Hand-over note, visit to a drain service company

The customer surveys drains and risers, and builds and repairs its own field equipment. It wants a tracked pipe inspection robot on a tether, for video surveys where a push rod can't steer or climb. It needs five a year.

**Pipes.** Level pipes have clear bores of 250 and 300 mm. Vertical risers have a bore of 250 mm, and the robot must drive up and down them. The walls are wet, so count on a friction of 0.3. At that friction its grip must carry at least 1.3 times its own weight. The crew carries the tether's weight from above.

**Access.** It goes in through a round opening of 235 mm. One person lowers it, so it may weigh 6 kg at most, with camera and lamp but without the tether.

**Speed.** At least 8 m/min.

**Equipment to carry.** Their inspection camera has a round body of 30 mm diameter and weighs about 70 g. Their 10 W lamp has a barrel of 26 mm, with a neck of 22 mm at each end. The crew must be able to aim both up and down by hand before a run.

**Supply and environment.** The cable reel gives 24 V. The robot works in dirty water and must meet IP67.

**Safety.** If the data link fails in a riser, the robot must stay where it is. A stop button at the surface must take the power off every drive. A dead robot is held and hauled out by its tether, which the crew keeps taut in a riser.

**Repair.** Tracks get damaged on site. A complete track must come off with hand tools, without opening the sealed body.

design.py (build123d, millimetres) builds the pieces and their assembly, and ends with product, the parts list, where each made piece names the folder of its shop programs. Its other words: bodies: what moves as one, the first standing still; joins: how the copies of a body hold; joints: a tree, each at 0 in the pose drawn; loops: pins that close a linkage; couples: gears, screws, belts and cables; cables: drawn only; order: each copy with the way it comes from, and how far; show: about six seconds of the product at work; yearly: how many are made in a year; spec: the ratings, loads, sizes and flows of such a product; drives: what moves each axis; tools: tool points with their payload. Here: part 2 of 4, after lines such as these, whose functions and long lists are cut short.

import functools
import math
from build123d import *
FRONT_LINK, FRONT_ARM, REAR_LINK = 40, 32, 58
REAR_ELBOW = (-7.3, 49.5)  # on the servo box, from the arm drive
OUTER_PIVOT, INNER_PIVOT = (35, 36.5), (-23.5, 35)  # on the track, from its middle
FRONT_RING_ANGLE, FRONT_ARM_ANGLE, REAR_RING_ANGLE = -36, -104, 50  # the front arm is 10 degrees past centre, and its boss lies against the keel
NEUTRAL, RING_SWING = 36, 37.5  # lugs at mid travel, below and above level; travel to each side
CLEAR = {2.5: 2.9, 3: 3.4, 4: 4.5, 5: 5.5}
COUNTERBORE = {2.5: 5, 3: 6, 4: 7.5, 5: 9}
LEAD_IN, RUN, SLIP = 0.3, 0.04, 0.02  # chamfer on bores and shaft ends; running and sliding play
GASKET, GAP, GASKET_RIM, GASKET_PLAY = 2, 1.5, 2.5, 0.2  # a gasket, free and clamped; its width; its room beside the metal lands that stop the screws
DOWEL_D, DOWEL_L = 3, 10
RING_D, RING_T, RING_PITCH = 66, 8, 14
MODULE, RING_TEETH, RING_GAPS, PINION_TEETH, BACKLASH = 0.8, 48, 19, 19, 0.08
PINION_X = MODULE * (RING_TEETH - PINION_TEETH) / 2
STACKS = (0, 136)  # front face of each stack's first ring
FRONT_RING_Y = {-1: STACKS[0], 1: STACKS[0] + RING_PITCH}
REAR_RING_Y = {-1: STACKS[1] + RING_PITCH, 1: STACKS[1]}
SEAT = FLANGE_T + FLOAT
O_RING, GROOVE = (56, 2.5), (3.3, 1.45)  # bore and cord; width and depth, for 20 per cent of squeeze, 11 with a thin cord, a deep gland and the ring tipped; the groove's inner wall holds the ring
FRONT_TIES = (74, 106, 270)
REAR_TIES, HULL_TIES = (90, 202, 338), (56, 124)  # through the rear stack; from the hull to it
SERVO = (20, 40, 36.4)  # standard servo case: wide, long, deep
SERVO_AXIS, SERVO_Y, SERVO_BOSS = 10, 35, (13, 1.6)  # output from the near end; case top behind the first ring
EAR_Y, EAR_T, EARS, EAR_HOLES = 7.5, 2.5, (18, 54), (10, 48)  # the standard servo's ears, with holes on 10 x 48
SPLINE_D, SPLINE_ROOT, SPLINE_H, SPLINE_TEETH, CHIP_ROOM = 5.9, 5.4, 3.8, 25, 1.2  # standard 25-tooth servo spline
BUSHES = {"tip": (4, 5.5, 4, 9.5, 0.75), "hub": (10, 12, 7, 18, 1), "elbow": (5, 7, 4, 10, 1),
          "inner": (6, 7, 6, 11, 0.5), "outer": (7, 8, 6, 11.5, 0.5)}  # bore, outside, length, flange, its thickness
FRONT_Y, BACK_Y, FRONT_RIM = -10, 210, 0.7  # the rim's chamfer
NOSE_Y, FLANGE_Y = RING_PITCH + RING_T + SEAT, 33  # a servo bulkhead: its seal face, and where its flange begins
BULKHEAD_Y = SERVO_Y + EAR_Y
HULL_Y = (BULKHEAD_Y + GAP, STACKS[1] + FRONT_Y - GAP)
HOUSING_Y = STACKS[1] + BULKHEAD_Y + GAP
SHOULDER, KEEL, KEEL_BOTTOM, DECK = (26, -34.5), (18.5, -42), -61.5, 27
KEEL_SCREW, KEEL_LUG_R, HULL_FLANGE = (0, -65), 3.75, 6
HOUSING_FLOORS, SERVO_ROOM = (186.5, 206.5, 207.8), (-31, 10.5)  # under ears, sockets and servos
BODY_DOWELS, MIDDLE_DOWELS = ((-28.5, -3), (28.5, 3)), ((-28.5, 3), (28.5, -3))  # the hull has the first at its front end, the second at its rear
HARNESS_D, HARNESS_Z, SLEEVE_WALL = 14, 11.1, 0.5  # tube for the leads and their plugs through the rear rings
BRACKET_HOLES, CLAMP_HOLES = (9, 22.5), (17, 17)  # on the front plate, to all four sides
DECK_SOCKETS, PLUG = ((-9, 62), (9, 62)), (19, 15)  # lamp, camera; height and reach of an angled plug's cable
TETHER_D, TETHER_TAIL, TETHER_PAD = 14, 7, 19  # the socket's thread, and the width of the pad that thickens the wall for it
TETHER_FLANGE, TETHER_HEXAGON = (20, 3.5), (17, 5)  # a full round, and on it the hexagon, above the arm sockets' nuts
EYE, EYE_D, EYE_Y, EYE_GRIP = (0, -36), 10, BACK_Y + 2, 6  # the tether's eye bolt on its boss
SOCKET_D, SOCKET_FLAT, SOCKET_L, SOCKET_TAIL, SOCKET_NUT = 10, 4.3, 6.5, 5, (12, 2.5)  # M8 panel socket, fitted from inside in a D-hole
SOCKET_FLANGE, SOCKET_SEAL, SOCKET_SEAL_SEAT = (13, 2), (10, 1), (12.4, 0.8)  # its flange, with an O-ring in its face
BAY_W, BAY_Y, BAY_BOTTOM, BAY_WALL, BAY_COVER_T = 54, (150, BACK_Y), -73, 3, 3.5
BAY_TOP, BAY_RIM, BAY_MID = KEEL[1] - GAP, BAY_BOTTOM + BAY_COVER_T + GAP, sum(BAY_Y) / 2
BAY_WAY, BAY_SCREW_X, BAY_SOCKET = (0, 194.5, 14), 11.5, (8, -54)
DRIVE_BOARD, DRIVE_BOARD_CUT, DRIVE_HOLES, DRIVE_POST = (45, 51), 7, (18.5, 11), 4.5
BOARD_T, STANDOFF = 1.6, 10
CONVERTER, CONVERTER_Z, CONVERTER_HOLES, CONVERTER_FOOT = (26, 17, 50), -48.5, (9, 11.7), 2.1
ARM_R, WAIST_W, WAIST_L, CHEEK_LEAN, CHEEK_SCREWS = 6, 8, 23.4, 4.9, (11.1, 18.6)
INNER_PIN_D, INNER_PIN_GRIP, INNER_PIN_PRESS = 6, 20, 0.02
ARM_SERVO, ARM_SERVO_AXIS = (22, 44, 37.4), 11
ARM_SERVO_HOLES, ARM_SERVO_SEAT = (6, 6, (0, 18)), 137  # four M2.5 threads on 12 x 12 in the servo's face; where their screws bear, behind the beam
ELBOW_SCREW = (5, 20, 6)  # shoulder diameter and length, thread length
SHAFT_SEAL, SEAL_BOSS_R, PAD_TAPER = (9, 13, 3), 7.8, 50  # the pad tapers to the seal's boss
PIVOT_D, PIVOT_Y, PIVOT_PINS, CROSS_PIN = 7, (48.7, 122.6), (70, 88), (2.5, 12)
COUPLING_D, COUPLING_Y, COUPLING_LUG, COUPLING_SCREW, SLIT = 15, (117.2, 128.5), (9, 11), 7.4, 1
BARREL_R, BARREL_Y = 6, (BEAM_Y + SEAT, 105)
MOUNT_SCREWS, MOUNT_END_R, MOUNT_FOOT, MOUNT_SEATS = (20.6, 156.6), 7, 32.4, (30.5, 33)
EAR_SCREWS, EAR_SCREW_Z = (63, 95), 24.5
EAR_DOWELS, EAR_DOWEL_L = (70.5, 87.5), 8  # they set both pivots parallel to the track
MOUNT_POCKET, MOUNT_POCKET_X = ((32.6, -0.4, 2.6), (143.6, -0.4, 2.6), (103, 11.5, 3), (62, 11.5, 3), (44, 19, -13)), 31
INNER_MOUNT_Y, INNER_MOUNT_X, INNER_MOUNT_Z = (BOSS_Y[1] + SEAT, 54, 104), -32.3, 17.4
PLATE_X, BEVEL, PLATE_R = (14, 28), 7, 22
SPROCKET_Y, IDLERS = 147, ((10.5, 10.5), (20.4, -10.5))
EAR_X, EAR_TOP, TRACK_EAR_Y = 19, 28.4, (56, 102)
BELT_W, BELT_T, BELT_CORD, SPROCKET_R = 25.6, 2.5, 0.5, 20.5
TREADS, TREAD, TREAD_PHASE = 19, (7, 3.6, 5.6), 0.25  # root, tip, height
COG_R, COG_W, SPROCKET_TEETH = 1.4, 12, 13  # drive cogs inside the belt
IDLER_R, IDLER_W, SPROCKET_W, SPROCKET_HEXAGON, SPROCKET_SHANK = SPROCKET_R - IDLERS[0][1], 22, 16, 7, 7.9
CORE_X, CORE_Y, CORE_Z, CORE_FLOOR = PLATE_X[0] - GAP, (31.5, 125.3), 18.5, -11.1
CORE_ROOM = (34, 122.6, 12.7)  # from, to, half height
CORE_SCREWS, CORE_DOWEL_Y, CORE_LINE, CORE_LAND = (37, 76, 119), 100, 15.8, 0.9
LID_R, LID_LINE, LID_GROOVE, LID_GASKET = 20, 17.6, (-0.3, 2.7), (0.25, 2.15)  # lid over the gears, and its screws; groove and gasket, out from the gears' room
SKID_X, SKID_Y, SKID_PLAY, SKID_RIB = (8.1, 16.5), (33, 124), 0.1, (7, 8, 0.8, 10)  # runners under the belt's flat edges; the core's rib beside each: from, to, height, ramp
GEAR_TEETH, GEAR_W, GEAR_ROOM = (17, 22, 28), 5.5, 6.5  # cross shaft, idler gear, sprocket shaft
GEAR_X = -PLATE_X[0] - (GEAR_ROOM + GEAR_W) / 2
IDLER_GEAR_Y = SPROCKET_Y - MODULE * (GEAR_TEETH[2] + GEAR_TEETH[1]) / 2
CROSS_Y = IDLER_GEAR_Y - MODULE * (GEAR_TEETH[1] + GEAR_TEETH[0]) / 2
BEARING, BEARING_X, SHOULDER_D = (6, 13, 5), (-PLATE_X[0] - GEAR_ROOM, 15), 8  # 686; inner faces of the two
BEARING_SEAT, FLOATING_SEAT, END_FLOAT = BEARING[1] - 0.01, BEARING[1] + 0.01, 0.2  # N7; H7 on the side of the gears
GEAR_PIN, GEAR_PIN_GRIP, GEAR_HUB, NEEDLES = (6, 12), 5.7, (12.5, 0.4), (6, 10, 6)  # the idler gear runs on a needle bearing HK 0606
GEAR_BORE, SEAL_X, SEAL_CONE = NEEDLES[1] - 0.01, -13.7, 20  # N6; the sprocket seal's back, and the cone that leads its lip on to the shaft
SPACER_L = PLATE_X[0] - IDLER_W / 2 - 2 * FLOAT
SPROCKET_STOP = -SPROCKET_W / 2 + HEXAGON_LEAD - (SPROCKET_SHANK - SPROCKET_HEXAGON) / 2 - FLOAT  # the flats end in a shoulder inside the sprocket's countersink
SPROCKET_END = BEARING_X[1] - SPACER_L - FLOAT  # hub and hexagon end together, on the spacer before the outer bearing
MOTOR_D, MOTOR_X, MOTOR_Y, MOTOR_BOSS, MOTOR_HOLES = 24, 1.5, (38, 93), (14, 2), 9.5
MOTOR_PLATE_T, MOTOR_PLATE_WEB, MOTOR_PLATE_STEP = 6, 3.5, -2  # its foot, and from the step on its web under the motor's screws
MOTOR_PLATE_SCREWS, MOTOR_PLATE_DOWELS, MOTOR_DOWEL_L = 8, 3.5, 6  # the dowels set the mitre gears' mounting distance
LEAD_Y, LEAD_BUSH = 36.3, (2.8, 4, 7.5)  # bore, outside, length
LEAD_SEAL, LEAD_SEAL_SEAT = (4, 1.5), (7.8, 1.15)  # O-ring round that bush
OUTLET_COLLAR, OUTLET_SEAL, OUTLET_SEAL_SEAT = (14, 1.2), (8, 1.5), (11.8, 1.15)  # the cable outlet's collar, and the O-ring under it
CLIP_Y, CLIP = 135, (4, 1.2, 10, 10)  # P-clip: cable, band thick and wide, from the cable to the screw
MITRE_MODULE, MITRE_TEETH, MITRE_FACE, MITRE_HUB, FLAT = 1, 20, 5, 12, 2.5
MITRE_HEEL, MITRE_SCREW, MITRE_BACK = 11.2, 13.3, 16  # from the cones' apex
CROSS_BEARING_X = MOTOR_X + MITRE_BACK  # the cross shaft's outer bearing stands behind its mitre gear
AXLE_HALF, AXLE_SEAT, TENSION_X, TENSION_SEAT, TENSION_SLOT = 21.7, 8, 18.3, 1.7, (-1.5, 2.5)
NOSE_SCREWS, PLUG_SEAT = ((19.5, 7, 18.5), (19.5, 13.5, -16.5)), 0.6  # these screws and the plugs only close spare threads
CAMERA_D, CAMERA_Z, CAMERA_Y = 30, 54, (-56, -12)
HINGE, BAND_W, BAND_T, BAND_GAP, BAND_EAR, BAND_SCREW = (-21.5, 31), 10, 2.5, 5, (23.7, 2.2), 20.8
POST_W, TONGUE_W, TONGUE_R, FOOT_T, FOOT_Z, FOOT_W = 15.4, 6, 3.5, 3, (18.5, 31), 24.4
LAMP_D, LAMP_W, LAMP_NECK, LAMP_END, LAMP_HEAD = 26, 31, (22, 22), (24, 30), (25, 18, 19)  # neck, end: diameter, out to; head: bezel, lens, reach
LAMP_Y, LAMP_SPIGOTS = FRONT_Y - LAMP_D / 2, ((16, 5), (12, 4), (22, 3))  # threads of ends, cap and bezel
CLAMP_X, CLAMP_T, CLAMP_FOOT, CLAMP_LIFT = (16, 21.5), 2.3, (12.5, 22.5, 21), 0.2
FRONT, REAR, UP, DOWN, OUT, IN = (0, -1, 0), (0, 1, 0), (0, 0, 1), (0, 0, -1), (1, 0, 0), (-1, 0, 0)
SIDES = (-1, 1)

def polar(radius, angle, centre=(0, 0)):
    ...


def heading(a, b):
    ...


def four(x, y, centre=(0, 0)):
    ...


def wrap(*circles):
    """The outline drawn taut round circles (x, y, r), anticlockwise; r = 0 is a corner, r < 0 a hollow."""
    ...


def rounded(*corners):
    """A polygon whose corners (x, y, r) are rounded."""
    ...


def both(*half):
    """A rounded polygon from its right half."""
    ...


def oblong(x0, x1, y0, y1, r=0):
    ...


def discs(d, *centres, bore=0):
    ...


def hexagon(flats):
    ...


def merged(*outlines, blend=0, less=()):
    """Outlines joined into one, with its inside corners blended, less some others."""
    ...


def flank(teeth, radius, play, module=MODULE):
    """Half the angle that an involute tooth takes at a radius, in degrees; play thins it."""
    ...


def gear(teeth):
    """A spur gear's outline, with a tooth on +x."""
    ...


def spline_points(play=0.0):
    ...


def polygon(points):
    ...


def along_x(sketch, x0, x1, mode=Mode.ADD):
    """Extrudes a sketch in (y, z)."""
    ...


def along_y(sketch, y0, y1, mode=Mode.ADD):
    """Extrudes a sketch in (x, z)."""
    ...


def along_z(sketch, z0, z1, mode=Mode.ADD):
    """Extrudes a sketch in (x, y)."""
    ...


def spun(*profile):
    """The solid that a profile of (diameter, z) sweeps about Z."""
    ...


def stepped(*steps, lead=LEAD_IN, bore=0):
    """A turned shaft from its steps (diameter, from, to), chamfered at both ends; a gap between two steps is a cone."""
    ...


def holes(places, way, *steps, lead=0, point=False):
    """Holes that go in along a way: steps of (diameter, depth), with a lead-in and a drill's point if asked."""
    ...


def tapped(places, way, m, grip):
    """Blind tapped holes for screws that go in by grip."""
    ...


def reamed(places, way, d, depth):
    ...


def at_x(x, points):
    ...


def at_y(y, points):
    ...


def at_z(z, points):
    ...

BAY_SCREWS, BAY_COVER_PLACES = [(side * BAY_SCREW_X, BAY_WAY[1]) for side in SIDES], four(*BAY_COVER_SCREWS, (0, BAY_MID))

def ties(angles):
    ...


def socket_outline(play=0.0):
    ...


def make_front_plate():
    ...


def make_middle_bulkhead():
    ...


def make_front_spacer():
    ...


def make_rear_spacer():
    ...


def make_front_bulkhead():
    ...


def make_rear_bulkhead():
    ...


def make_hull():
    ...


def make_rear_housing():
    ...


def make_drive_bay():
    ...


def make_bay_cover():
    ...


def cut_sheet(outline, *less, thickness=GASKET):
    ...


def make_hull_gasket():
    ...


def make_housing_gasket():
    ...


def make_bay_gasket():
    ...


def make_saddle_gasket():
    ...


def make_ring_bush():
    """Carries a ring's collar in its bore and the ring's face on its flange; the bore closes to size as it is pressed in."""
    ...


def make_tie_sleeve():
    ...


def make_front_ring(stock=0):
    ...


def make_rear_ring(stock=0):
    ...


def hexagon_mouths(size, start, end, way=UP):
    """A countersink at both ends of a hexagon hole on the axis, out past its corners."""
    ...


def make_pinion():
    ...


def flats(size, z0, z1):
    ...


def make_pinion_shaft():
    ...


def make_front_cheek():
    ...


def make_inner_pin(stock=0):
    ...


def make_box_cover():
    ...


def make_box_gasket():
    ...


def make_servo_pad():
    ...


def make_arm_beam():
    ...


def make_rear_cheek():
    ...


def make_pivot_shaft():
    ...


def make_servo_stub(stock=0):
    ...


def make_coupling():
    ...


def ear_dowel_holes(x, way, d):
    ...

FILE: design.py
def outer_mount(side):
    inner, (front, back), top = PLATE_X[1], BARREL_Y, OUTER_PIVOT[1] + BARREL_R + 1
    ends, ears = [(y, 0) for y in MOUNT_SCREWS], [(y, EAR_SCREW_Z) for y in EAR_SCREWS]
    outside = OUTER_PIVOT[0] + BARREL_R + 1
    with BuildPart() as mount:
        along_x(wrap((*ends[0], MOUNT_END_R), (*ends[1], MOUNT_END_R), (back + 4, 21.2, -4), (back, top, 0), (front, top, 0), (front - 16, 24.5, -16)), inner, outside)
        along_y(wrap((inner, -MOUNT_END_R - 1, 0), (MOUNT_FOOT, -MOUNT_END_R - 1, 0), (*OUTER_PIVOT, BARREL_R), (inner, EAR_TOP, 0)), 0, BACK_Y, Mode.INTERSECT)
        along_x(wrap(*MOUNT_POCKET), MOUNT_POCKET_X, outside, Mode.SUBTRACT)
        for places, m, seat in ((ends, 5, MOUNT_SEATS[0]), (ears, 4, MOUNT_SEATS[1])):
            holes(at_x(outside, places), IN, (COUNTERBORE[m], outside - seat), (CLEAR[m], outside - inner))
        ear_dowel_holes(inner, OUT, DOWEL_D + SLIP)
        holes(at_y(front, [OUTER_PIVOT]), REAR, (PIVOT_D, back - front), lead=LEAD_IN)
        holes([(OUTER_PIVOT[0], y, top) for y in PIVOT_PINS], DOWN, (CROSS_PIN[0], CROSS_PIN[1] + 2), point=True)  # cross pins
        if side < 0:
            mirror(about=Plane.YZ, mode=Mode.REPLACE)
    return mount.part


def make_left_outer_mount():
    return outer_mount(-1)


def make_right_outer_mount():
    return outer_mount(1)


def inner_mount(side):
    (front, plate, back), face, under = INNER_MOUNT_Y, -PLATE_X[1], INNER_PIVOT[1] - BARREL_R
    top = INNER_PIVOT[1] + BARREL_R + 1
    with BuildPart() as mount:
        along_y(wrap((INNER_MOUNT_X, INNER_MOUNT_Z, 0), (face, INNER_MOUNT_Z, 0), (face, under, 0), (*INNER_PIVOT, BARREL_R), (INNER_MOUNT_X + 5, 32.5, 5)), front, back)
        along_x(rounded((front, top), (front, under), (plate, under, 3), (plate, INNER_MOUNT_Z, 7), (back, INNER_MOUNT_Z, 7), (back, top)), INNER_MOUNT_X, 0, Mode.INTERSECT)
        reamed(at_y(front, [INNER_PIVOT]), REAR, INNER_PIN_D, INNER_PIN_GRIP)
        holes([(INNER_MOUNT_X, y, EAR_SCREW_Z) for y in EAR_SCREWS], OUT, (8, PLUG_SEAT), (CLEAR[4], face - INNER_MOUNT_X))
        holes([(face, y, EAR_SCREW_Z) for y in EAR_DOWELS], IN, (DOWEL_D + SLIP, face - INNER_MOUNT_X), lead=LEAD_IN)
        if side < 0:
            mirror(about=Plane.YZ, mode=Mode.REPLACE)
    return mount.part


def make_left_inner_mount():
    return inner_mount(-1)


def make_right_inner_mount():
    return inner_mount(1)


# ================================================================ track modules
CORE_PLACES = [(y, way * CORE_LINE) for y in CORE_SCREWS for way in SIDES]
CORE_DOWELS = [(CORE_DOWEL_Y, way * CORE_LINE) for way in SIDES]
LID_PLACES = [polar(LID_LINE, angle, (SPROCKET_Y, 0)) for angle in (-90, 0, 90)]
MOTOR_PLACES, MOTOR_DOWELS = ([(MOTOR_Y[1] + MOTOR_PLATE_T / 2, way * z) for way in SIDES] for z in (MOTOR_PLATE_SCREWS, MOTOR_PLATE_DOWELS))
SHAFTS, OUTER_BEARINGS = [(CROSS_Y, 0), (SPROCKET_Y, 0)], (CROSS_BEARING_X, BEARING_X[1])
GEAR_CIRCLES = [(y, 0, MODULE * (teeth + 2) / 2 + 0.7) for teeth, y in zip(GEAR_TEETH, (CROSS_Y, IDLER_GEAR_Y, SPROCKET_Y))]


def track_outline(radius):
    """Round the sprocket at a radius, and round both idlers."""
    return wrap(*[(y, z, radius - abs(z)) for y, z in IDLERS], (SPROCKET_Y, 0, radius))


def gear_room():
    return merged(*[discs(2 * r, (y, z)) for y, z, r in GEAR_CIRCLES])


def gear_rim(inside, outside):
    """A band round the gears and the heads of the motor plate's screws, between two distances from them."""
    def outline(by):
        cross, _, sprocket = [(y, z, r + by) for y, z, r in GEAR_CIRCLES]
        low, high = [(y, z, COUNTERBORE[3] / 2 + by) for y, z in MOTOR_PLACES]
        return merged(wrap(high, low, cross), wrap(cross, sprocket), blend=8 - by)

    return merged(outline(outside), less=[outline(inside)])


def skid_outline(play=0.0):
    return wrap(*[(y, -(CORE_Z + SPROCKET_R) / 2, (SPROCKET_R - CORE_Z + play) / 2) for y in SKID_Y])


def core_outline(lid, half=CORE_Z):
    """The core from the side; its lid over the gears reaches back round the sprocket shaft."""
    nose = [(CORE_Y[0] + 2, half - 2, 2), (CORE_Y[0] + 2, 2 - half, 2)]
    return wrap(*nose, (SPROCKET_Y, 0, half)) if lid else oblong(*CORE_Y, -half, half, 2)


def rib_outline():
    """The core from the side where a rib stands on both its edges; the ribs run out toward its corners."""
    (front, back), (*_, height, ramp) = CORE_Y, SKID_RIB
    lower = [(y, 2 - CORE_Z - rise, 2) for y, rise in ((front + 2, 0), (front + ramp, height), (back - ramp, height), (back - 2, 0))]
    return wrap(*lower, *[(y, -z, r) for y, z, r in lower[::-1]])


def gasket_bed():
    """All of the core's side but the lands along its edges, which end short of the dowels."""
    half = CORE_Z - CORE_LAND
    return merged(wrap((0, 0, half), (SPROCKET_Y, 0, half)), oblong(CORE_DOWEL_Y - 7, CORE_DOWEL_Y + 7, -PLATE_R, PLATE_R))


def core_room():
    return oblong(*CORE_ROOM[:2], -CORE_ROOM[2], CORE_ROOM[2], 3.5)


def side_plate():
    """What both side plates share, drawn as the outer one: bevel, ear, the skid's slot, and the seats of the idlers' axles."""
    inner, outer = PLATE_X
    (upper_y, upper_z), axle = IDLERS[0], BEARING[0] + SLIP
    with BuildPart() as plate:
        along_x(track_outline(PLATE_R), inner, outer)
        chamfer(plate.faces().sort_by(Axis.X)[-1].edges(), BEVEL)
        front, back = TRACK_EAR_Y
        along_z(polygon([(EAR_X, front - BEVEL), (outer - BEVEL, front - BEVEL), (outer, front), (outer, back), (outer - BEVEL, back + BEVEL), (EAR_X, back + BEVEL)]), PLATE_R - BEVEL, EAR_TOP)
        holes([(outer, y, EAR_SCREW_Z) for y in EAR_SCREWS], IN, (4, outer - EAR_X))
        ear_dowel_holes(outer, IN, DOWEL_D)
        along_x(skid_outline(SKID_PLAY), inner, SKID_X[1] + SKID_PLAY, Mode.SUBTRACT)
        along_x(wrap(*[(upper_y + shift, upper_z, axle / 2) for shift in TENSION_SLOT]), inner, inner + AXLE_SEAT, Mode.SUBTRACT)
        holes(at_x(inner, IDLERS[1:]), OUT, (axle, AXLE_SEAT), (BEARING[0] - 0.2, AXLE_SEAT + 0.6), lead=LEAD_IN)
        holes([(TENSION_X, -2, upper_z)], REAR, (COUNTERBORE[2.5], TENSION_SEAT + 2), (CLEAR[2.5], upper_y + 2))
        tapped([(outer, MOUNT_SCREWS[0], 0)], IN, 5, 5.5)
        reamed(at_x(inner, CORE_DOWELS), OUT, DOWEL_D + SLIP, 5)
    return plate.part


def bearing_seats(x, d, *depths):
    for shaft, depth in zip(at_x(x, SHAFTS), depths):
        holes([shaft], OUT, (d, depth), (BEARING[1] - 2.5, depth + 0.4), lead=LEAD_IN)


def outer_plate(side):
    inner, outer = PLATE_X
    with BuildPart() as plate:
        add(side_plate())
        bearing_seats(inner, BEARING_SEAT, *[x + BEARING[2] - inner for x in OUTER_BEARINGS])
        tapped(at_x(inner, CORE_PLACES), OUT, 3, 5)
        tapped([(outer, MOUNT_SCREWS[1], 0)], IN, 5, 5.5)
        for x, y, z in NOSE_SCREWS:
            holes([(x, -2, z)], REAR, (7.5, y + 2))
        tapped(NOSE_SCREWS, REAR, 3, 5.5)
        if side < 0:
            mirror(about=Plane.YZ, mode=Mode.REPLACE)
    return plate.part


def make_left_outer_plate():
    return outer_plate(-1)


def make_right_outer_plate():
    return outer_plate(1)


def inner_plate(side):
    inner, outer = PLATE_X
    with BuildPart() as plate:
        add(side_plate())
        along_x(gear_room(), inner, inner + GEAR_ROOM, Mode.SUBTRACT)
        bearing_seats(inner + GEAR_ROOM, FLOATING_SEAT, *[BEARING[2] + END_FLOAT] * 2)
        holes([(inner + GEAR_ROOM, IDLER_GEAR_Y, 0)], OUT, (GEAR_PIN[0], GEAR_PIN_GRIP), (GEAR_PIN[0] - 0.2, GEAR_PIN_GRIP + 0.6), lead=LEAD_IN)
        tapped(at_x(inner, LID_PLACES), OUT, 2.5, 5.1)
        holes(at_x(inner, MOTOR_PLACES), OUT, (COUNTERBORE[3], 3.2))
        holes(at_x(outer, CORE_PLACES), IN, (COUNTERBORE[3], BEVEL), (CLEAR[3], outer - inner))
        holes([(outer, LEAD_Y, 0)], IN, OUTLET_SEAL_SEAT, (8, 7.6), (7, 9.3), (LEAD_BUSH[1] + 0.2, outer - inner))  # M8 x 1 for the cable outlet
        tapped([(outer, CLIP_Y, CLIP[3])], IN, 4, 5.6)
        holes(at_x(outer, IDLERS), IN, (8, PLUG_SEAT), (4, outer - inner - AXLE_SEAT))  # plugged; an axle is pushed out through it
        holes([(outer, MOUNT_SCREWS[0], 0)], IN, (10, PLUG_SEAT))
        if side > 0:
            mirror(about=Plane.YZ, mode=Mode.REPLACE)
    return plate.part


def make_left_inner_plate():
    return inner_plate(-1)


def make_right_inner_plate():
    return inner_plate(1)


def make_track_core():
    """The sealed motor housing between the side plates; turned over, it serves the other track."""
    lid, (rib_from, rib_to, *_) = -PLATE_X[0], SKID_RIB
    with BuildPart() as core:
        along_x(merged(core_outline(True), discs(2 * LID_R, SHAFTS[1]), blend=6.5), lid, CORE_FLOOR)
        along_x(core_outline(False), CORE_FLOOR, -lid)
        for side in SIDES:
            along_x(rib_outline(), *sorted((side * rib_from, side * rib_to)))
        along_x(gasket_bed(), CORE_X, -lid, Mode.SUBTRACT)
        along_x(gear_rim(*LID_GROOVE), lid, lid + GAP, Mode.SUBTRACT)
        along_x(discs(SHAFT_SEAL[1] + 4, SHAFTS[1]), CORE_FLOOR, -SPROCKET_W / 2 - 1)
        along_x(core_room(), CORE_FLOOR, CORE_X, Mode.SUBTRACT)
        holes(at_x(lid, SHAFTS[1:]), OUT, (SHAFT_SEAL[1], SEAL_X + SHAFT_SEAL[2] - lid), (SHAFT_SEAL[0] + 0.5, -lid), lead=LEAD_IN)
        holes([(lid, LEAD_Y, 0)], OUT, LEAD_SEAL_SEAT, (LEAD_BUSH[1], -lid))
        for places, d in ((SHAFTS[:1], SHOULDER_D + 1), (MOTOR_PLACES, CLEAR[3]), (LID_PLACES, CLEAR[2.5])):
            holes(at_x(lid, places), OUT, (d, -lid))
        holes(at_x(lid, CORE_PLACES), OUT, (CLEAR[3], CORE_X - lid))
        holes(at_x(lid, CORE_DOWELS + MOTOR_DOWELS), OUT, (DOWEL_D, CORE_X - lid), lead=LEAD_IN)
    return core.part


def make_belt_skid():
    """Carries one flat edge of the belt's ground run, so that the cogs pass clear of the core; it lies between a rib of the core and a slot in the side plate."""
    with BuildPart() as skid:
        along_x(skid_outline(), 0, SKID_X[1] - SKID_X[0])
    return skid.part


def notches(d, places):
    """Slots from screws or dowels out to the edge of the core's gasket."""
    return [wrap((y, z, d / 2), (y, z + math.copysign(d, z), d / 2)) for y, z in places]


def make_gear_gasket():
    return cut_sheet(gear_rim(*LID_GASKET))  # fills its groove to 84 per cent


def make_core_gasket():
    return cut_sheet(core_outline(False, CORE_LINE + 0.4), core_room(), *notches(CLEAR[3], CORE_PLACES), *notches(DOWEL_D + 0.2, CORE_DOWELS))


def make_motor_plate():
    front, half = MOTOR_Y[1], CORE_ROOM[2] - 0.1
    with BuildPart() as plate:
        along_y(oblong(CORE_FLOOR, CORE_X, -half, half, 0.5), front, front + MOTOR_PLATE_T)
        along_y(oblong(MOTOR_PLATE_STEP, CORE_X, -half, half), front + MOTOR_PLATE_WEB, front + MOTOR_PLATE_T, Mode.SUBTRACT)
        holes([(MOTOR_X, front, 0)], REAR, (MOTOR_BOSS[0] + 0.05, MOTOR_PLATE_T), lead=LEAD_IN)
        holes([(MOTOR_X, front, way * MOTOR_HOLES) for way in SIDES], REAR, (CLEAR[3], MOTOR_PLATE_T))
        tapped(at_x(CORE_FLOOR, MOTOR_PLACES), OUT, 3, 5.1)
        reamed(at_x(CORE_FLOOR, MOTOR_DOWELS), OUT, DOWEL_D + SLIP, 3.6)
    return plate.part


def journals(shoulder, bearing, stock=0):
    """Ground after hardening: k5 beside the gear, and j5 beyond a shoulder, so that the outer plate lifts off with its bearings."""
    d, width = BEARING[0] + 2 * stock, BEARING[2]
    return (d + 0.004, BEARING_X[0] - width, BEARING_X[0]), (d, shoulder, bearing + width)


def geared_shaft(teeth, bearing, stock, *steps):
    """A shaft with its gear cut on it, from the bearing in the inner plate to that in the outer one."""
    near, far = journals(steps[-1][2], bearing, stock)
    add(stepped(near, (SHOULDER_D, BEARING_X[0], GEAR_X + GEAR_W), *steps, far, lead=LEAD_IN + stock))
    along_z(gear(teeth), GEAR_X, GEAR_X + GEAR_W)


def mitre_toe():
    """From the cones' apex to the small end of a mitre gear."""
    return round(MITRE_MODULE * MITRE_TEETH / 2 - MITRE_FACE / math.sqrt(2), 1)


def make_cross_shaft(stock=0):
    seat = MOTOR_X + mitre_toe()
    with BuildPart() as shaft:
        geared_shaft(GEAR_TEETH[0], CROSS_BEARING_X, stock, (SHOULDER_D - 0.5, GEAR_X + GEAR_W, seat))
        along_z(oblong(FLAT, SHOULDER_D, -SHOULDER_D, SHOULDER_D), seat, CROSS_BEARING_X + BEARING[2], Mode.SUBTRACT)
    return shaft.part


def seal_land(stock=0):
    """Hardened and ground for the lip seal, from the gear to where its cone begins."""
    d = SHAFT_SEAL[0] + 2 * stock
    return d, GEAR_X + GEAR_W, round(SPROCKET_STOP - (d - SPROCKET_SHANK) / 2 / math.tan(math.radians(SEAL_CONE)), 2)


def make_sprocket_shaft(stock=0):
    stop, end = SPROCKET_STOP, SPROCKET_END
    with BuildPart() as shaft:
        geared_shaft(GEAR_TEETH[2], BEARING_X[1], stock, seal_land(stock), (SPROCKET_SHANK, stop, end - 0.5), (SPROCKET_SHANK - 1, end, end))
        flats(SPROCKET_HEXAGON, stop, end)
    return shaft.part


def make_idler_gear():
    hub_d, hub_l = GEAR_HUB
    with BuildPart() as wheel:
        along_z(gear(GEAR_TEETH[1]), 0, GEAR_W)
        along_z(discs(hub_d), -hub_l, GEAR_W + hub_l)
        holes([(0, 0, -hub_l)], UP, (GEAR_BORE, GEAR_ROOM), lead=LEAD_IN)
    return wheel.part


def make_sprocket():
    half, hub = SPROCKET_W / 2, SPROCKET_END
    with BuildPart() as sprocket:
        add(stepped((2 * SPROCKET_R, -half, half), (14, half, hub)))
        along_z(discs(2 * COG_R + 0.6, *[polar(SPROCKET_R, 180 + k * 360 / SPROCKET_TEETH) for k in range(SPROCKET_TEETH)]), -half, half, Mode.SUBTRACT)
        along_z(hexagon(SPROCKET_HEXAGON + RUN), -half, hub, Mode.SUBTRACT)
        hexagon_mouths(SPROCKET_HEXAGON, -half, hub)
    return sprocket.part


def make_idler_wheel():
    half, groove = IDLER_W / 2, COG_W / 2 + 0.5
    with BuildPart() as wheel:  # the groove lets the belt's cogs pass
        add(stepped((2 * IDLER_R, -half, -groove), (2 * (IDLER_R - COG_R - 0.3), -groove, groove), (2 * IDLER_R, groove, half), bore=BEARING[1] - 2.5))
        for way in SIDES:
            holes([(0, 0, way * half)], (0, 0, -way), (BEARING_SEAT, BEARING[2]), lead=LEAD_IN)
    return wheel.part


def make_idler_axle():
    seat, half = BEARING[0] - 0.01, IDLER_W / 2 - BEARING[2]
    with BuildPart() as axle:
        add(stepped((seat, -AXLE_HALF, -half), (SHOULDER_D, -half, half), (seat, half, AXLE_HALF)))
        holes([(BEARING[0] / 2, 0, way * TENSION_X) for way in SIDES], IN, (2.5, BEARING[0]))  # for the tension screws
    return axle.part


def make_axle_spacer():
    with BuildPart() as spacer:
        add(stepped((SHOULDER_D + 0.2, 0, SPACER_L), lead=0.15, bore=BEARING[0] + 0.1))
    return spacer.part


# ================================================================ camera and lamp brackets
def make_camera_foot():
    (low, high), (y, z), face = FOOT_Z, HINGE, FRONT_Y - FOOT_T
    with BuildPart() as foot:
        along_y(both((POST_W / 2 - 1.2, high, 1), (POST_W / 2, high - 2, 3), (FOOT_W / 2, BRACKET_HOLES[1] + 1, 3), (FOOT_W / 2, low, 2)), face, FRONT_Y)
        along_x(wrap((y, z, TONGUE_R), (face, high - 6, 0), (face, high, 0)), -TONGUE_W / 2, TONGUE_W / 2)
        holes([(-TONGUE_W, y, z)], OUT, (2.7, 2 * TONGUE_W))
        holes(at_y(face, four(*BRACKET_HOLES)[2:]), REAR, (CLEAR[2.5], FOOT_T))
    return foot.part


def band_outline(*more):
    """The lower half of the camera's clamp, about the camera's axis."""
    reach, thickness = BAND_EAR
    whole = merged(discs(CAMERA_D + 2 * BAND_T), oblong(-reach, reach, -BAND_GAP / 2 - thickness, 0), *more, blend=1.6)
    return merged(whole, less=[discs(CAMERA_D), oblong(-CAMERA_D, CAMERA_D, -BAND_GAP / 2, CAMERA_D)])


def band(*more):
    along_y(band_outline(*more), -BAND_W / 2, BAND_W / 2)
    holes([(side * BAND_SCREW, 0, 0) for side in SIDES], DOWN, (CLEAR[2.5], BAND_GAP + 1))


def make_camera_cap():
    with BuildPart() as cap:
        band()
    return cap.part


def make_camera_cradle():
    z, half = HINGE[1] - CAMERA_Z, POST_W / 2
    with BuildPart() as cradle:
        band(oblong(-half, half, z, 0))
        along_x(discs(BAND_W, (0, z)), -half, half)
        along_y(oblong(-TONGUE_W / 2 - SLIP / 2, TONGUE_W / 2 + SLIP / 2, z - BAND_W, z + TONGUE_R + 1.6, 1.6), -BAND_W, BAND_W, Mode.SUBTRACT)
        holes([(half, 0, z)], IN, (COUNTERBORE[2.5], 2.5), (2.7, half), (2.5, POST_W))  # the screw that squeezes the fork
    return cradle.part


def make_lamp_clamp():
    """A saddle that presses the lamp on the front plate; its feet stand just clear."""
    neck, under, (inner, outer, reach) = LAMP_NECK[0] / 2, FRONT_Y - CLAMP_LIFT, CLAMP_FOOT
    legs = neck + CLAMP_T
    with BuildPart() as clamp:
        saddle = merged(discs(2 * legs, (LAMP_Y, 0)), oblong(LAMP_Y, under, -legs, legs))
        along_x(merged(saddle, less=[discs(2 * neck, (LAMP_Y, 0)), oblong(LAMP_Y, 0, -neck, neck)]), *CLAMP_X)
        for way in SIDES:
            along_x(oblong(under - FOOT_T, under, way * legs, way * reach), inner, outer)
        holes([(CLAMP_HOLES[0], under, way * CLAMP_HOLES[1]) for way in SIDES], FRONT, (CLEAR[2.5], FOOT_T))
    return clamp.part


# ================================================================ bought parts
CAP_HEADS = {2.5: (4.5, 2), 3: (5.5, 2.5), 4: (7, 3), 5: (8.5, 4)}  # diameter, key
BUTTON_HEADS = {3: (5.7, 1.65, 2), 4: (7.6, 2.2, 2.5), 5: (9.5, 2.75, 3)}  # diameter, height, key


def screw(m, length, head, key, depth):
    with BuildPart() as part:
        add(spun((0, -length), (0.76 * m, -length), (m, 0.12 * m - length), *head, (0, head[-1][1])))
        along_z(hexagon(key), head[-1][1] - depth, head[-1][1], Mode.SUBTRACT)
    return part.part


def cap_screw(m, length):
    d, key = CAP_HEADS[m]
    return screw(m, length, [(m, 0), (d, 0), (d, 0.9 * m), (0.9 * d, m)], key, 0.55 * m)


def button_screw(m, length):
    d, height, key = BUTTON_HEADS[m]
    return screw(m, length, [(m, 0), (d, 0), (d, 0.15 * height), (0.9 * d, 0.4 * height), (0.7 * d, 0.75 * height), (1.25 * key, height)], key, 0.6 * height)


def sunk_screw(m, length):
    return screw(m, length, [(m, -0.62 * m), (2.24 * m, 0)], m - 1, 1.3)


def set_screw(m, length):
    return screw(m, length, [(m, 0)], m / 2, 1.2)


def make_elbow_screw():
    d, length, thread = ELBOW_SCREW
    return screw(4, length + thread, [(4, -length), (d - SLIP, -length), (d - SLIP, 0), (9, 0), (9, 3.6), (8.2, 4)], 2.5, 2.2)


def dowel(d, length):
    with BuildPart() as pin:
        add(stepped((d, 0, length), lead=d / 10))
    return pin.part


def make_cross_pin():
    d, length = CROSS_PIN
    with BuildPart() as pin:  # a slotted spring pin, as it sits in its hole
        add(stepped((d, 0, length), lead=0.25, bore=0.6 * d))
        along_z(oblong(0, d, -0.15, 0.15), 0, length, Mode.SUBTRACT)
    return pin.part


def tube(bore, outside, length):
    with BuildPart() as part:
        along_z(discs(outside, bore=bore), 0, length)
    return part.part

def nut(m, size, height):
    with BuildPart() as part:
        along_z(merged(hexagon(size), less=[discs(m)]), 0, height)
    return part.part


def make_standoff():
    with BuildPart() as standoff:
        along_z(hexagon(5), 0, STANDOFF)
        along_z(discs(2.5), -3.9, 0)
        holes([(0, 0, STANDOFF)], DOWN, (2.5, 6))
    return standoff.part


def bush(kind):
    bore, outside, length, flange, thickness = BUSHES[kind]
    return spun((bore + SLIP, thickness - length), (outside - 0.4, thickness - length), (outside, thickness - length + 0.4), (outside, 0), (flange, 0), (flange, thickness), (bore + SLIP, thickness))


def o_ring(bore, cord):
    with BuildPart() as seal:
        Torus((bore + cord) / 2, cord / 2)
    return seal.part


def make_lip_seal():
    bore, outside, width = SHAFT_SEAL
    return spun((bore + 1, 0), (outside, 0), (outside, width), (outside - 1.2, width), (outside - 1.2, 1), (bore + 1.4, 1), (bore + 1.4, width - 0.3), (bore + 0.6, width - 0.3), (bore, 0.7 * width))


def servo_case(size, axis):
    """Its top lies on y = 0, with the output's boss in front."""
    width, length, depth = size
    along_y(oblong(-width / 2, width / 2, axis - length, axis, 2.6), 0, depth)
    along_y(discs(SERVO_BOSS[0]), -SERVO_BOSS[1], 0)
    holes([(0, -SERVO_BOSS[1], 0)], REAR, (SPLINE_D + 0.1, 4))
    for y in (0.13 * depth, 0.8 * depth):  # seams of lid and floor
        along_y(merged(oblong(-width, width, -length, length), less=[oblong(0.25 - width / 2, width / 2 - 0.25, axis - length + 0.25, axis - 0.25, 2.4)]), y, y + 0.3, Mode.SUBTRACT)


def make_ring_servo():
    middle = SERVO_AXIS - SERVO[1] / 2
    with BuildPart() as servo:
        servo_case(SERVO, SERVO_AXIS)
        ears = oblong(-EARS[0] / 2, EARS[0] / 2, middle - EARS[1] / 2, middle + EARS[1] / 2, 3)
        along_y(merged(ears, less=[discs(3.6, *four(EAR_HOLES[0] / 2, EAR_HOLES[1] / 2, (0, middle)))]), EAR_Y, EAR_Y + EAR_T)
    return servo.part


def make_arm_servo():
    with BuildPart() as servo:  # the robot kind: no ears, threads in its face, and the lead out of its back
        servo_case(ARM_SERVO, ARM_SERVO[1] - ARM_SERVO_AXIS)
        holes(at_y(0, four(*ARM_SERVO_HOLES)), REAR, (2.5, 6))
    return servo.part


def make_servo_output():
    with BuildPart() as output:
        along_z(polygon(spline_points()), -SPLINE_H, 0)
        along_z(discs(SPLINE_D), 0, 3.9)
    return output.part


def make_track_motor():
    length = MOTOR_Y[1] - MOTOR_Y[0]
    with BuildPart() as motor:  # motor can, planetary gearbox, centring boss
        add(stepped((MOTOR_D - 0.6, -length, -25.5), (MOTOR_D - 1.4, -25.5, -25), (MOTOR_D, -25, 0), (MOTOR_BOSS[0], 0, MOTOR_BOSS[1])))
        along_z(oblong(-4, 4, -4, 4, 1), -length - 3.3, -length)  # terminal block
        holes([(0, 0, MOTOR_BOSS[1])], DOWN, (BEARING[0] + 0.06, MOTOR_BOSS[1] + 7))
        holes([(0, way * MOTOR_HOLES, 0) for way in SIDES], DOWN, (3, 6))
    return motor.part


def make_motor_shaft():
    tip = CROSS_Y - MOTOR_Y[1] - mitre_toe() - 0.3
    with BuildPart() as shaft:
        add(stepped((BEARING[0], -6.9, tip)))
        along_z(oblong(FLAT, 4, -4, 4), CROSS_Y - MITRE_BACK - MOTOR_Y[1], tip, Mode.SUBTRACT)
    return shaft.part


def make_mitre_gear():
    """Its pitch cone has its apex at the origin, and its hub lies along +z."""
    pitch, slant, step = MITRE_MODULE * MITRE_TEETH / 2, math.sqrt(0.5), 360 / MITRE_TEETH
    virtual = MITRE_TEETH / slant
    small = 1 - MITRE_FACE * slant / pitch
    heights = [share * MITRE_MODULE for share in (-1.25, -0.5, 0, 0.5, 1)]

    def tooth(size):
        """A tooth's section on the back cone, scaled about the apex."""
        half = [pitch / slant * math.radians(flank(virtual, pitch / slant + h, 1.5 * BACKLASH, MITRE_MODULE)) * (1 + h * slant / pitch) for h in heights]
        flanks = [[Vector(pitch + h * slant, way * w, pitch - h * slant) * size for h, w in zip((1.4 * heights[0], *heights[1:]), half)] for way in SIDES]
        return Wire.make_polygon(flanks[0] + flanks[1][::-1])

    root = (2 * (pitch + heights[0] * slant), pitch - heights[0] * slant)
    with BuildPart() as wheel:
        add(spun((0, mitre_toe()), (SHOULDER_D, mitre_toe()), (root[0] * small - 0.8, mitre_toe()), (root[0] * small, root[1] * small), root,
                 (root[0] - 2 * (MITRE_HEEL - root[1]), MITRE_HEEL), (MITRE_HUB, MITRE_HEEL), (MITRE_HUB, MITRE_BACK - 0.5), (SHOULDER_D, MITRE_BACK - 0.5), (SHOULDER_D, MITRE_BACK), (0, MITRE_BACK)))
        one = Solid.make_loft([tooth(small + 0.01), tooth(0.99)], ruled=True)
        add([Rot(0, 0, k * step) * one for k in range(MITRE_TEETH)])
        along_z(merged(discs(BEARING[0] + SLIP), less=[oblong(FLAT + SLIP, 4, -4, 4)]), 0, MITRE_BACK, Mode.SUBTRACT)
        holes([(MITRE_HUB / 2 + 1, 0, MITRE_SCREW)], IN, (3, MITRE_HUB / 2))
    return wheel.part


def make_belt():
    """Treads outside, and a row of drive cogs inside."""
    line = track_outline(SPROCKET_R + BELT_CORD).wire()
    start = line.param_at_point((SPROCKET_Y + SPROCKET_R + BELT_CORD, 0, 0))
    root, tip, height = TREAD

    def station(share):
        return (line @ ((start + share) % 1)), (line % ((start + share) % 1))

    sense = -station(0)[1].Y
    treads, cogs = [], []
    for k in range(2 * TREADS):
        at, way = station(sense * k / (2 * TREADS))
        cogs.append(tuple(at + Vector(way.Y, -way.X) * sense * BELT_CORD)[:2])
    for k in range(TREADS):
        at, way = station(sense * (k + TREAD_PHASE) / TREADS)
        out, back = Vector(-way.Y, way.X) * sense, BELT_T - BELT_CORD
        corners = [(-root / 2 - 0.3, back - 1), (root / 2 + 0.3, back - 1), (tip / 2, back + height), (-tip / 2, back + height)]
        treads.append(rounded(*[(*tuple(at + way * u + out * v)[:2], 0.6 * (v > back)) for u, v in corners]))
    with BuildPart() as belt:
        along_x(merged(track_outline(SPROCKET_R + BELT_T), *treads, less=[track_outline(SPROCKET_R)]), -BELT_W / 2, BELT_W / 2)
        along_x(discs(2 * COG_R, *cogs), -COG_W / 2, COG_W / 2)
    return belt.part


def make_gland():
    with BuildPart() as gland:
        add(spun((0, -5), (8, -5), (8, 0), (10, 0), (10, 9.5), (6.5, 12), (0, 12)))
        along_z(hexagon(11), 0, 2.5)
        along_z(hexagon(10.5), 4, 9)
        holes([(0, 0, 12)], DOWN, (4, 17))
    return gland.part


def make_harness_sleeve():
    return tube(HARNESS_D - 2 * SLEEVE_WALL, HARNESS_D - RUN, FLANGE_Y - FRONT_Y + 1)  # keeps the leads off rings and pinions


def make_bay_bush():
    d, length = BAY_WAY[2] - RUN, SERVO_ROOM[0] - BAY_TOP + BAY_WALL  # glued in the bay's roof; it slides out of the housing with the bay
    return spun((d - 1, -1), (d + 2, -1), (d + 2, 0), (d, 0), (d, length - 1), (d - 0.8, length), (d - 1.4, length), (d - 1.4, 0))


def make_cable_outlet():
    """A low swivel elbow: it screws in along -z, and the cable leaves along +x."""
    with BuildPart() as outlet:
        along_x(oblong(-6, 6, 0, 6.4, 3), -6, 20)
        along_z(discs(OUTLET_COLLAR[0]), 0, OUTLET_COLLAR[1])
        along_z(discs(8), -6, 0)
        holes([(0, 0, -6)], UP, (3, 10.5))
        holes([(20, 0, 3.2)], IN, (3.8, 21.5))
    return outlet.part


def make_lead_clip():
    """A P-clip, screwed shut: the cable runs along y, and the screw stands on +x."""
    d, thickness, width, reach = CLIP
    centre = (0, d / 2 + thickness)
    with BuildPart() as clip:
        along_y(merged(discs(d + 2 * thickness, centre), oblong(0, reach + width / 2, 0, 2 * thickness), blend=1, less=[discs(d, centre)]), -width / 2, width / 2)
        holes([(reach, 0, 0)], UP, (4.4, 2 * thickness))
    return clip.part


def socket_face(z, mate):
    """The thread for a plug's nut, round the insert with its contacts."""
    along_z(discs(mate, bore=mate - 3), z - 6, z, Mode.SUBTRACT)
    holes(at_z(z, four(mate / 7, mate / 7)), DOWN, (1, 5))


def make_tether_socket():
    (flange, seat), (size, height) = TETHER_FLANGE, TETHER_HEXAGON
    with BuildPart() as shell:
        along_z(discs(TETHER_D), -TETHER_TAIL, seat + height + 7)
        along_z(discs(flange), 0, seat)
        along_z(hexagon(size), seat, seat + height)
        socket_face(seat + height + 7, TETHER_D - 2)
    return shell.part


def make_panel_socket():
    """Its flange bears inside the wall, at z = 0."""
    with BuildPart() as shell:
        add(stepped((7, -SOCKET_TAIL, -SOCKET_FLANGE[1]), (SOCKET_FLANGE[0], -SOCKET_FLANGE[1], 0), lead=0.1))
        along_z(discs(SOCKET_SEAL_SEAT[0], bore=SOCKET_D), -SOCKET_SEAL_SEAT[1], 0, Mode.SUBTRACT)
        along_z(socket_outline(), 0, SOCKET_L)
        socket_face(SOCKET_L, 8)
    return shell.part


def make_angled_plug():
    """An angled M8 plug, on the socket's face; its cable leaves along +x."""
    with BuildPart() as plug:
        add(spun((0, 0), (5.2, 0), (5.2, -4), (8, -4), (8, 0), (10, 0), (10, 8), (9, 8), (9, PLUG[0] + 2.5), (7, PLUG[0] + 4.5), (0, PLUG[0] + 4.5)))
        add(stepped((8.5, 0, 10), (6, 10, PLUG[1])).moved(Location((0, 0, PLUG[0]), (0, 90, 0))))
    return plug.part


def make_eye_bolt():
    with BuildPart() as eye:
        add(spun((0, -EYE_GRIP), (4, -EYE_GRIP), (4, 0), (EYE_D, 0), (EYE_D - 1, 3), (0, 3)))
        with Locations((0, 0, 9.5)):
            Torus(6, 1.9, rotation=(90, 0, 0))
    return eye.part


def make_converter():
    (width, height, length), (x, z) = CONVERTER, CONVERTER_HOLES
    with BuildPart() as converter:
        along_z(merged(oblong(-width / 2, width / 2, -height / 2, z + 3, 4), less=[discs(CLEAR[2.5], (-x, z), (x, z))]), 0, CONVERTER_FOOT)
        along_z(oblong(-width / 2, width / 2, -height / 2, height / 2, 4), 0, length)
    return converter.part


def make_camera():
    (nose, back), front = CAMERA_Y, CAMERA_Y[0] + 13
    with BuildPart() as camera:
        add(spun((0, nose + 1), (13.6, nose + 1), (13.6, nose), (16.5, nose), (17.5, nose + 0.5), (17.5, front), (26, front), (26, front - 2), (28, front - 2), (CAMERA_D, front + 1),
                 (CAMERA_D, back - 1.5), (CAMERA_D - 3, back), (9, back), (8, back + 8), (0, back + 8)))
    return camera.part


def make_camera_lens():
    return spun((0, CAMERA_Y[0] + 0.2), (7, CAMERA_Y[0] + 0.2), (13.6, CAMERA_Y[0] + 0.6), (13.6, CAMERA_Y[0] + 1), (0, CAMERA_Y[0] + 1))


def make_camera_window():
    """The clear ring over the camera's eight LEDs."""
    front = CAMERA_Y[0] + 13
    with BuildPart() as window:
        add(spun((17.5, front), (17.5, front - 5.5), (23, front - 5), (26, front - 2), (26, front)))
        holes(at_z(front, [polar(10.8, 45 * k) for k in range(8)]), DOWN, (3, 3.2))
    return window.part


def make_lamp():
    with BuildPart() as lamp:
        along_x(discs(LAMP_D), -LAMP_W / 2, LAMP_W / 2)
        along_y(discs(LAMP_HEAD[0] - 1), 5 - LAMP_HEAD[2], 0)
        along_y(discs(LAMP_SPIGOTS[2][0], bore=LAMP_HEAD[1]), 5 - LAMP_HEAD[2] - LAMP_SPIGOTS[2][1], 5 - LAMP_HEAD[2])
        for side in SIDES:
            holes([(side * LAMP_W / 2, 0, 0)], (-side, 0, 0), (LAMP_SPIGOTS[0][0], LAMP_SPIGOTS[0][1] + 1))
    return lamp.part


def make_lamp_end():
    (neck, neck_end), (collar, end), (spigot, length) = LAMP_NECK, LAMP_END, LAMP_SPIGOTS[0]
    with BuildPart() as part:
        add(spun((0, LAMP_W / 2 - length), (spigot, LAMP_W / 2 - length), (spigot, LAMP_W / 2), (neck, LAMP_W / 2), (neck, neck_end), (collar, neck_end), (collar, end - 0.5), (collar - 1, end), (0, end)))
        holes([(collar / 2, 0, (neck_end + end) / 2)], IN, (2.2, 2.5))  # its set screw
        holes([(0, 0, end)], DOWN, (LAMP_SPIGOTS[1][0], LAMP_SPIGOTS[1][1] + 1))
    return part.part


def make_lamp_gland():
    end, (spigot, length) = LAMP_END[1], LAMP_SPIGOTS[1]
    return spun((0, end - length), (spigot, end - length), (spigot, end), (4, end), (4, end - length + 1), (0, end - length + 1))


def make_lamp_cap():
    end, (spigot, length) = LAMP_END[1], LAMP_SPIGOTS[1]
    return spun((0, end - length), (spigot, end - length), (spigot, end), (17, end), (17, end + 2.5), (14, end + 4), (0, end + 4.5))


def make_lamp_bezel():
    (bezel, lens, reach), (spigot, length) = LAMP_HEAD, LAMP_SPIGOTS[2]
    return spun((lens, reach - 5 + length), (spigot, reach - 5 + length), (spigot, reach - 5), (bezel, reach - 5), (bezel, reach - 0.8), (bezel - 1.6, reach), (lens + 2, reach), (lens, reach - 1))


def make_lamp_lens():
    _, lens, reach = LAMP_HEAD
    return spun((0, reach - 5), (lens, reach - 5), (lens, reach - 1.6), (5, reach - 1.6), (3, reach - 0.9), (0, reach - 0.7))


# ================================================================ the stance
def meeting(a, to_a, b, to_b):
    """The point at two distances from a and b, to the left of the way from a to b."""
    span = math.dist(a, b)
    return polar(to_a, heading(a, b) + math.degrees(math.acos((to_a**2 + span**2 - to_b**2) / (2 * to_a * span))), a)


FRONT_ELBOW_AT, REAR_ELBOW_AT = polar(FRONT_LINK, FRONT_RING_ANGLE), polar(REAR_LINK, REAR_RING_ANGLE)
INNER_AT = polar(FRONT_ARM, FRONT_ARM_ANGLE, FRONT_ELBOW_AT)
DRIVE_AT = meeting(REAR_ELBOW_AT, math.hypot(*REAR_ELBOW), INNER_AT, math.dist(OUTER_PIVOT, INNER_PIVOT))
BOX_ANGLE = heading(DRIVE_AT, REAR_ELBOW_AT) - heading((0, 0), REAR_ELBOW)
TRACK_ANGLE = heading(INNER_AT, DRIVE_AT) - heading(INNER_PIVOT, OUTER_PIVOT)
TRACK_AT = polar(-math.hypot(*INNER_PIVOT), TRACK_ANGLE + heading((0, 0), INNER_PIVOT), INNER_AT)
LOWEST = (-PLATE_X[1], BEVEL - PLATE_R)  # on a flat floor this stance rests on the bevels of the inner plates
AXIS_Z = -polar(math.hypot(*LOWEST), TRACK_ANGLE + heading((0, 0), LOWEST), TRACK_AT)[1]
BODY = Pos(0, 0, AXIS_Z)
FLAT_TO_Y = Plane.XZ.location  # lays a flat piece across the body


class Link:
    """The frame of a link on one side; points and ways are given as for the right side."""

    def __init__(self, side, at=(0, 0), angle=0):
        self.side, self.place = side, BODY * Pos(side * at[0], 0, at[1]) * Rot(0, -side * angle, 0)

    def flip(self, v):
        x, y, z = v
        return Vector(self.side * x, y, z)

    def seat(self, at, way, across=None):
        """A place whose z points along a way."""
        return self.place * Plane(self.flip(at), x_dir=across and self.flip(across), z_dir=self.flip(way)).location

    def point(self, *at):
        return [round(v, 3) for v in (self.place * Pos(self.flip(at))).position]

    def way(self, way):
        return [round(v, 5) for v in Plane(self.seat((0, 0, 0), way)).z_dir]


HULL = Link(1)
FRONT_RINGS = [Link(side, angle=FRONT_RING_ANGLE) for side in SIDES]
REAR_RINGS = [Link(side, angle=REAR_RING_ANGLE) for side in SIDES]
FRONT_ARMS = [Link(side, FRONT_ELBOW_AT, FRONT_ARM_ANGLE + 90) for side in SIDES]
CHEEKS = [Link(side, FRONT_ELBOW_AT, FRONT_ARM_ANGLE + 90 + CHEEK_LEAN) for side in SIDES]
BOXES = [Link(side, DRIVE_AT, BOX_ANGLE) for side in SIDES]
PIVOTS = [Link(side, DRIVE_AT, TRACK_ANGLE) for side in SIDES]
TRACKS = [Link(side, TRACK_AT, TRACK_ANGLE) for side in SIDES]
RING_RATIO = RING_TEETH / PINION_TEETH
# the four ring drives: front left, front right, rear left, rear right
RINGS = [(link, FRONT_RING_Y[link.side], STACKS[0], FRONT_LINK, FRONT_RING_ANGLE + NEUTRAL) for link in FRONT_RINGS]
RINGS += [(link, REAR_RING_Y[link.side], STACKS[1], REAR_LINK, REAR_RING_ANGLE - NEUTRAL) for link in REAR_RINGS]
PINION_LINKS = [Link(link.side, (PINION_X, 0), turn * RING_RATIO) for link, *_, turn in RINGS]
# a pinion's hub points into the spacer between the two rings
PINION_PLACES = [link.seat((0, y, 0), REAR, OUT) if y == stack else link.seat((0, y + RING_T, 0), FRONT, OUT) for link, (_, y, stack, *_) in zip(PINION_LINKS, RINGS)]
RING_FACES = [(stack + y, way) for stack in STACKS for y, way in ((RING_PITCH + RING_T, 1), (RING_PITCH, -1), (RING_T, 1), (0, -1))]
DOWEL_FACES = ((BULKHEAD_Y - 5, REAR, BODY_DOWELS), (STACKS[1] + FRONT_Y + 5, FRONT, MIDDLE_DOWELS), (STACKS[1] + BULKHEAD_Y - 5, REAR, BODY_DOWELS))
MOTOR_TURN = polar(1, 180 / MITRE_TEETH)
MOTOR_MITRES = [t.seat((MOTOR_X, CROSS_Y, 0), FRONT, (MOTOR_TURN[0], 0, MOTOR_TURN[1])) for t in TRACKS]
# a coupling's lug points to the track, and its screw's head outward
COUPLING_PLACES = [p.place * (Pos(0, sum(COUPLING_Y), 0) * Rot(0, 0, 180) if p.side > 0 else Pos()) for p in PIVOTS]
BEARING_PLACES = [(x, y, 0) for (y, _), outer in zip(SHAFTS, OUTER_BEARINGS) for x in (BEARING_X[0] - BEARING[2], outer)]
BEARING_PLACES += [(x, y, z) for y, z in IDLERS for x in (-IDLER_W / 2, IDLER_W / 2 - BEARING[2])]
SPACER_PLACES = [(BEARING_X[1] - SPACER_L, SPROCKET_Y, 0)] + [(x, y, z) for x in (-IDLER_W / 2 - SPACER_L, IDLER_W / 2) for y, z in IDLERS]
CAMERA = BODY * Pos(0, HINGE[0], CAMERA_Z)
LAMP = BODY * Pos(0, LAMP_Y, 0)
BOARD_Y = STACKS[1] + FRONT_Y - STANDOFF
DRIVE_BOARD_Z = BAY_BOTTOM + BAY_COVER_T + DRIVE_POST
BAND_SEAT = BAND_GAP / 2 + BAND_EAR[1]


def seats(links, places, way):
    """Places for fasteners whose heads look along a way, link by link."""
    return [link.seat(at, way) for link in (links if isinstance(links, list) else [links]) for at in places]


def turned_over(link):
    """Places a piece that serves the left side when it is turned about its length."""
    return link.place * Rot(0, 90 - 90 * link.side, 0)


if __name__ == "__main__":
    front_ring, rear_ring, pinion, pinion_shaft, sleeve = make_front_ring(), make_rear_ring(), make_pinion(), make_pinion_shaft(), make_tie_sleeve()
    ring_servo, arm_servo, servo_output, ring_seal, ring_bush = make_ring_servo(), make_arm_servo(), make_servo_output(), o_ring(*O_RING), make_ring_bush()
    hull_gasket, standoff, gland, plug, lip_seal = make_hull_gasket(), make_standoff(), make_gland(), make_angled_plug(), make_lip_seal()
    front_cheek, inner_pin, beam, rear_cheek, cover = make_front_cheek(), make_inner_pin(), make_arm_beam(), make_rear_cheek(), make_box_cover()
    box_gasket, pad, stub, coupling, pivot_shaft = make_box_gasket(), make_servo_pad(), make_servo_stub(), make_coupling(), make_pivot_shaft()
    core, gear_gasket, core_gasket, motor_plate, motor = make_track_core(), make_gear_gasket(), make_core_gasket(), make_motor_plate(), make_track_motor()
    motor_shaft, mitre, cross_shaft, idler_gear, sprocket_shaft = make_motor_shaft(), make_mitre_gear(), make_cross_shaft(), make_idler_gear(), make_sprocket_shaft()
    sprocket, idler, axle, spacer, belt, outlet = make_sprocket(), make_idler_wheel(), make_idler_axle(), make_axle_spacer(), make_belt(), make_cable_outlet()
    cross_pin, lead_clip, skid, lead_seal, socket_nut = make_cross_pin(), make_lead_clip(), make_belt_skid(), o_ring(*LEAD_SEAL), nut(SOCKET_D, *SOCKET_NUT)
    lamp_clamp, lamp_end, elbow_screw, band_nut, panel_socket = make_lamp_clamp(), make_lamp_end(), make_elbow_screw(), nut(2.5, 5, 2), make_panel_socket()
    outlet_seal, socket_seal = o_ring(*OUTLET_SEAL), o_ring(*SOCKET_SEAL)
    cap, button, sunk, grub, pin, washer, bushing = (functools.cache(kind) for kind in (cap_screw, button_screw, sunk_screw, set_screw, dowel, tube, bush))
    rear_stack = BODY * Pos(0, STACKS[1], 0)
    assembly = Compound(children=[
        BODY * make_front_plate(),  # Front plate-1
        BODY * Pos(0, RING_T + SEAT, 0) * make_front_spacer(),  # Front spacer-1
        BODY * make_front_bulkhead(),  # Front bulkhead-1
        BODY * make_hull(),  # Hull-1
        rear_stack * make_middle_bulkhead(),  # Middle bulkhead-1
        rear_stack * Pos(0, RING_T + SEAT, 0) * make_rear_spacer(),  # Rear spacer-1
        rear_stack * make_rear_bulkhead(),  # Rear bulkhead-1
        BODY * make_rear_housing(),  # Rear housing-1
        BODY * make_drive_bay(),  # Drive bay-1
        BODY * make_bay_cover(),  # Bay cover-1
        *[BODY * Pos(0, y + GAP / 2, 0) * Rot(0, 0, turn) * Pos(0, GASKET / 2, 0) * FLAT_TO_Y * hull_gasket for y, turn in ((BULKHEAD_Y, 0), (HULL_Y[1], 180))],  # Hull gasket
        BODY * Pos(0, HOUSING_Y + (GASKET - GAP) / 2, 0) * FLAT_TO_Y * make_housing_gasket(),  # Housing gasket-1
        BODY * Pos(0, 0, BAY_RIM - (GAP + GASKET) / 2) * make_bay_gasket(),  # Bay gasket-1
        BODY * Pos(0, 0, KEEL[1] - (GAP + GASKET) / 2) * make_saddle_gasket(),  # Saddle gasket-1
        *[p * pin(DOWEL_D, DOWEL_L) for y, way, dowels in DOWEL_FACES for p in seats(HULL, at_y(y, dowels), way)],  # Body dowel
        *[p * sleeve for stack, angles in zip(STACKS, (FRONT_TIES, REAR_TIES)) for y in (RING_PITCH, 0) for p in seats(HULL, at_y(stack + y - SEAT, ties(angles)), REAR)],  # Tie sleeve
        *[p * cap(4, 45) for p in seats(HULL, at_y(FRONT_Y, ties(FRONT_TIES)), FRONT)],  # Front tie screw
        *[p * cap(4, 45) for p in seats(HULL, at_y(STACKS[1] + FRONT_Y, ties(REAR_TIES)), FRONT)],  # Rear tie screw
        *[p * cap(4, 14) for p in seats(HULL, at_y(HULL_Y[0] + HULL_FLANGE, ties(FRONT_TIES[:2])) + at_y(HOUSING_Y + HULL_FLANGE, ties(REAR_TIES)), REAR)],  # Flange screw
        *[p * cap(4, 14) for p in seats(HULL, at_y(HULL_Y[1] - HULL_FLANGE, ties(HULL_TIES)), FRONT)],  # Flange screw
        *[p * cap(3, 16) for y, way in ((FLANGE_Y, FRONT), (STACKS[1] - SEAT, REAR)) for p in seats(HULL, at_y(y, [KEEL_SCREW]), way)],  # Keel screw
        *[p * cap(3, 10) for p in seats(HULL, at_z(BAY_TOP - BAY_WALL, BAY_SCREWS), DOWN)],  # Bay screw
        *[p * sunk(2.5, 10) for p in seats(HULL, at_z(BAY_BOTTOM, BAY_COVER_PLACES), DOWN)],  # Bay cover screw
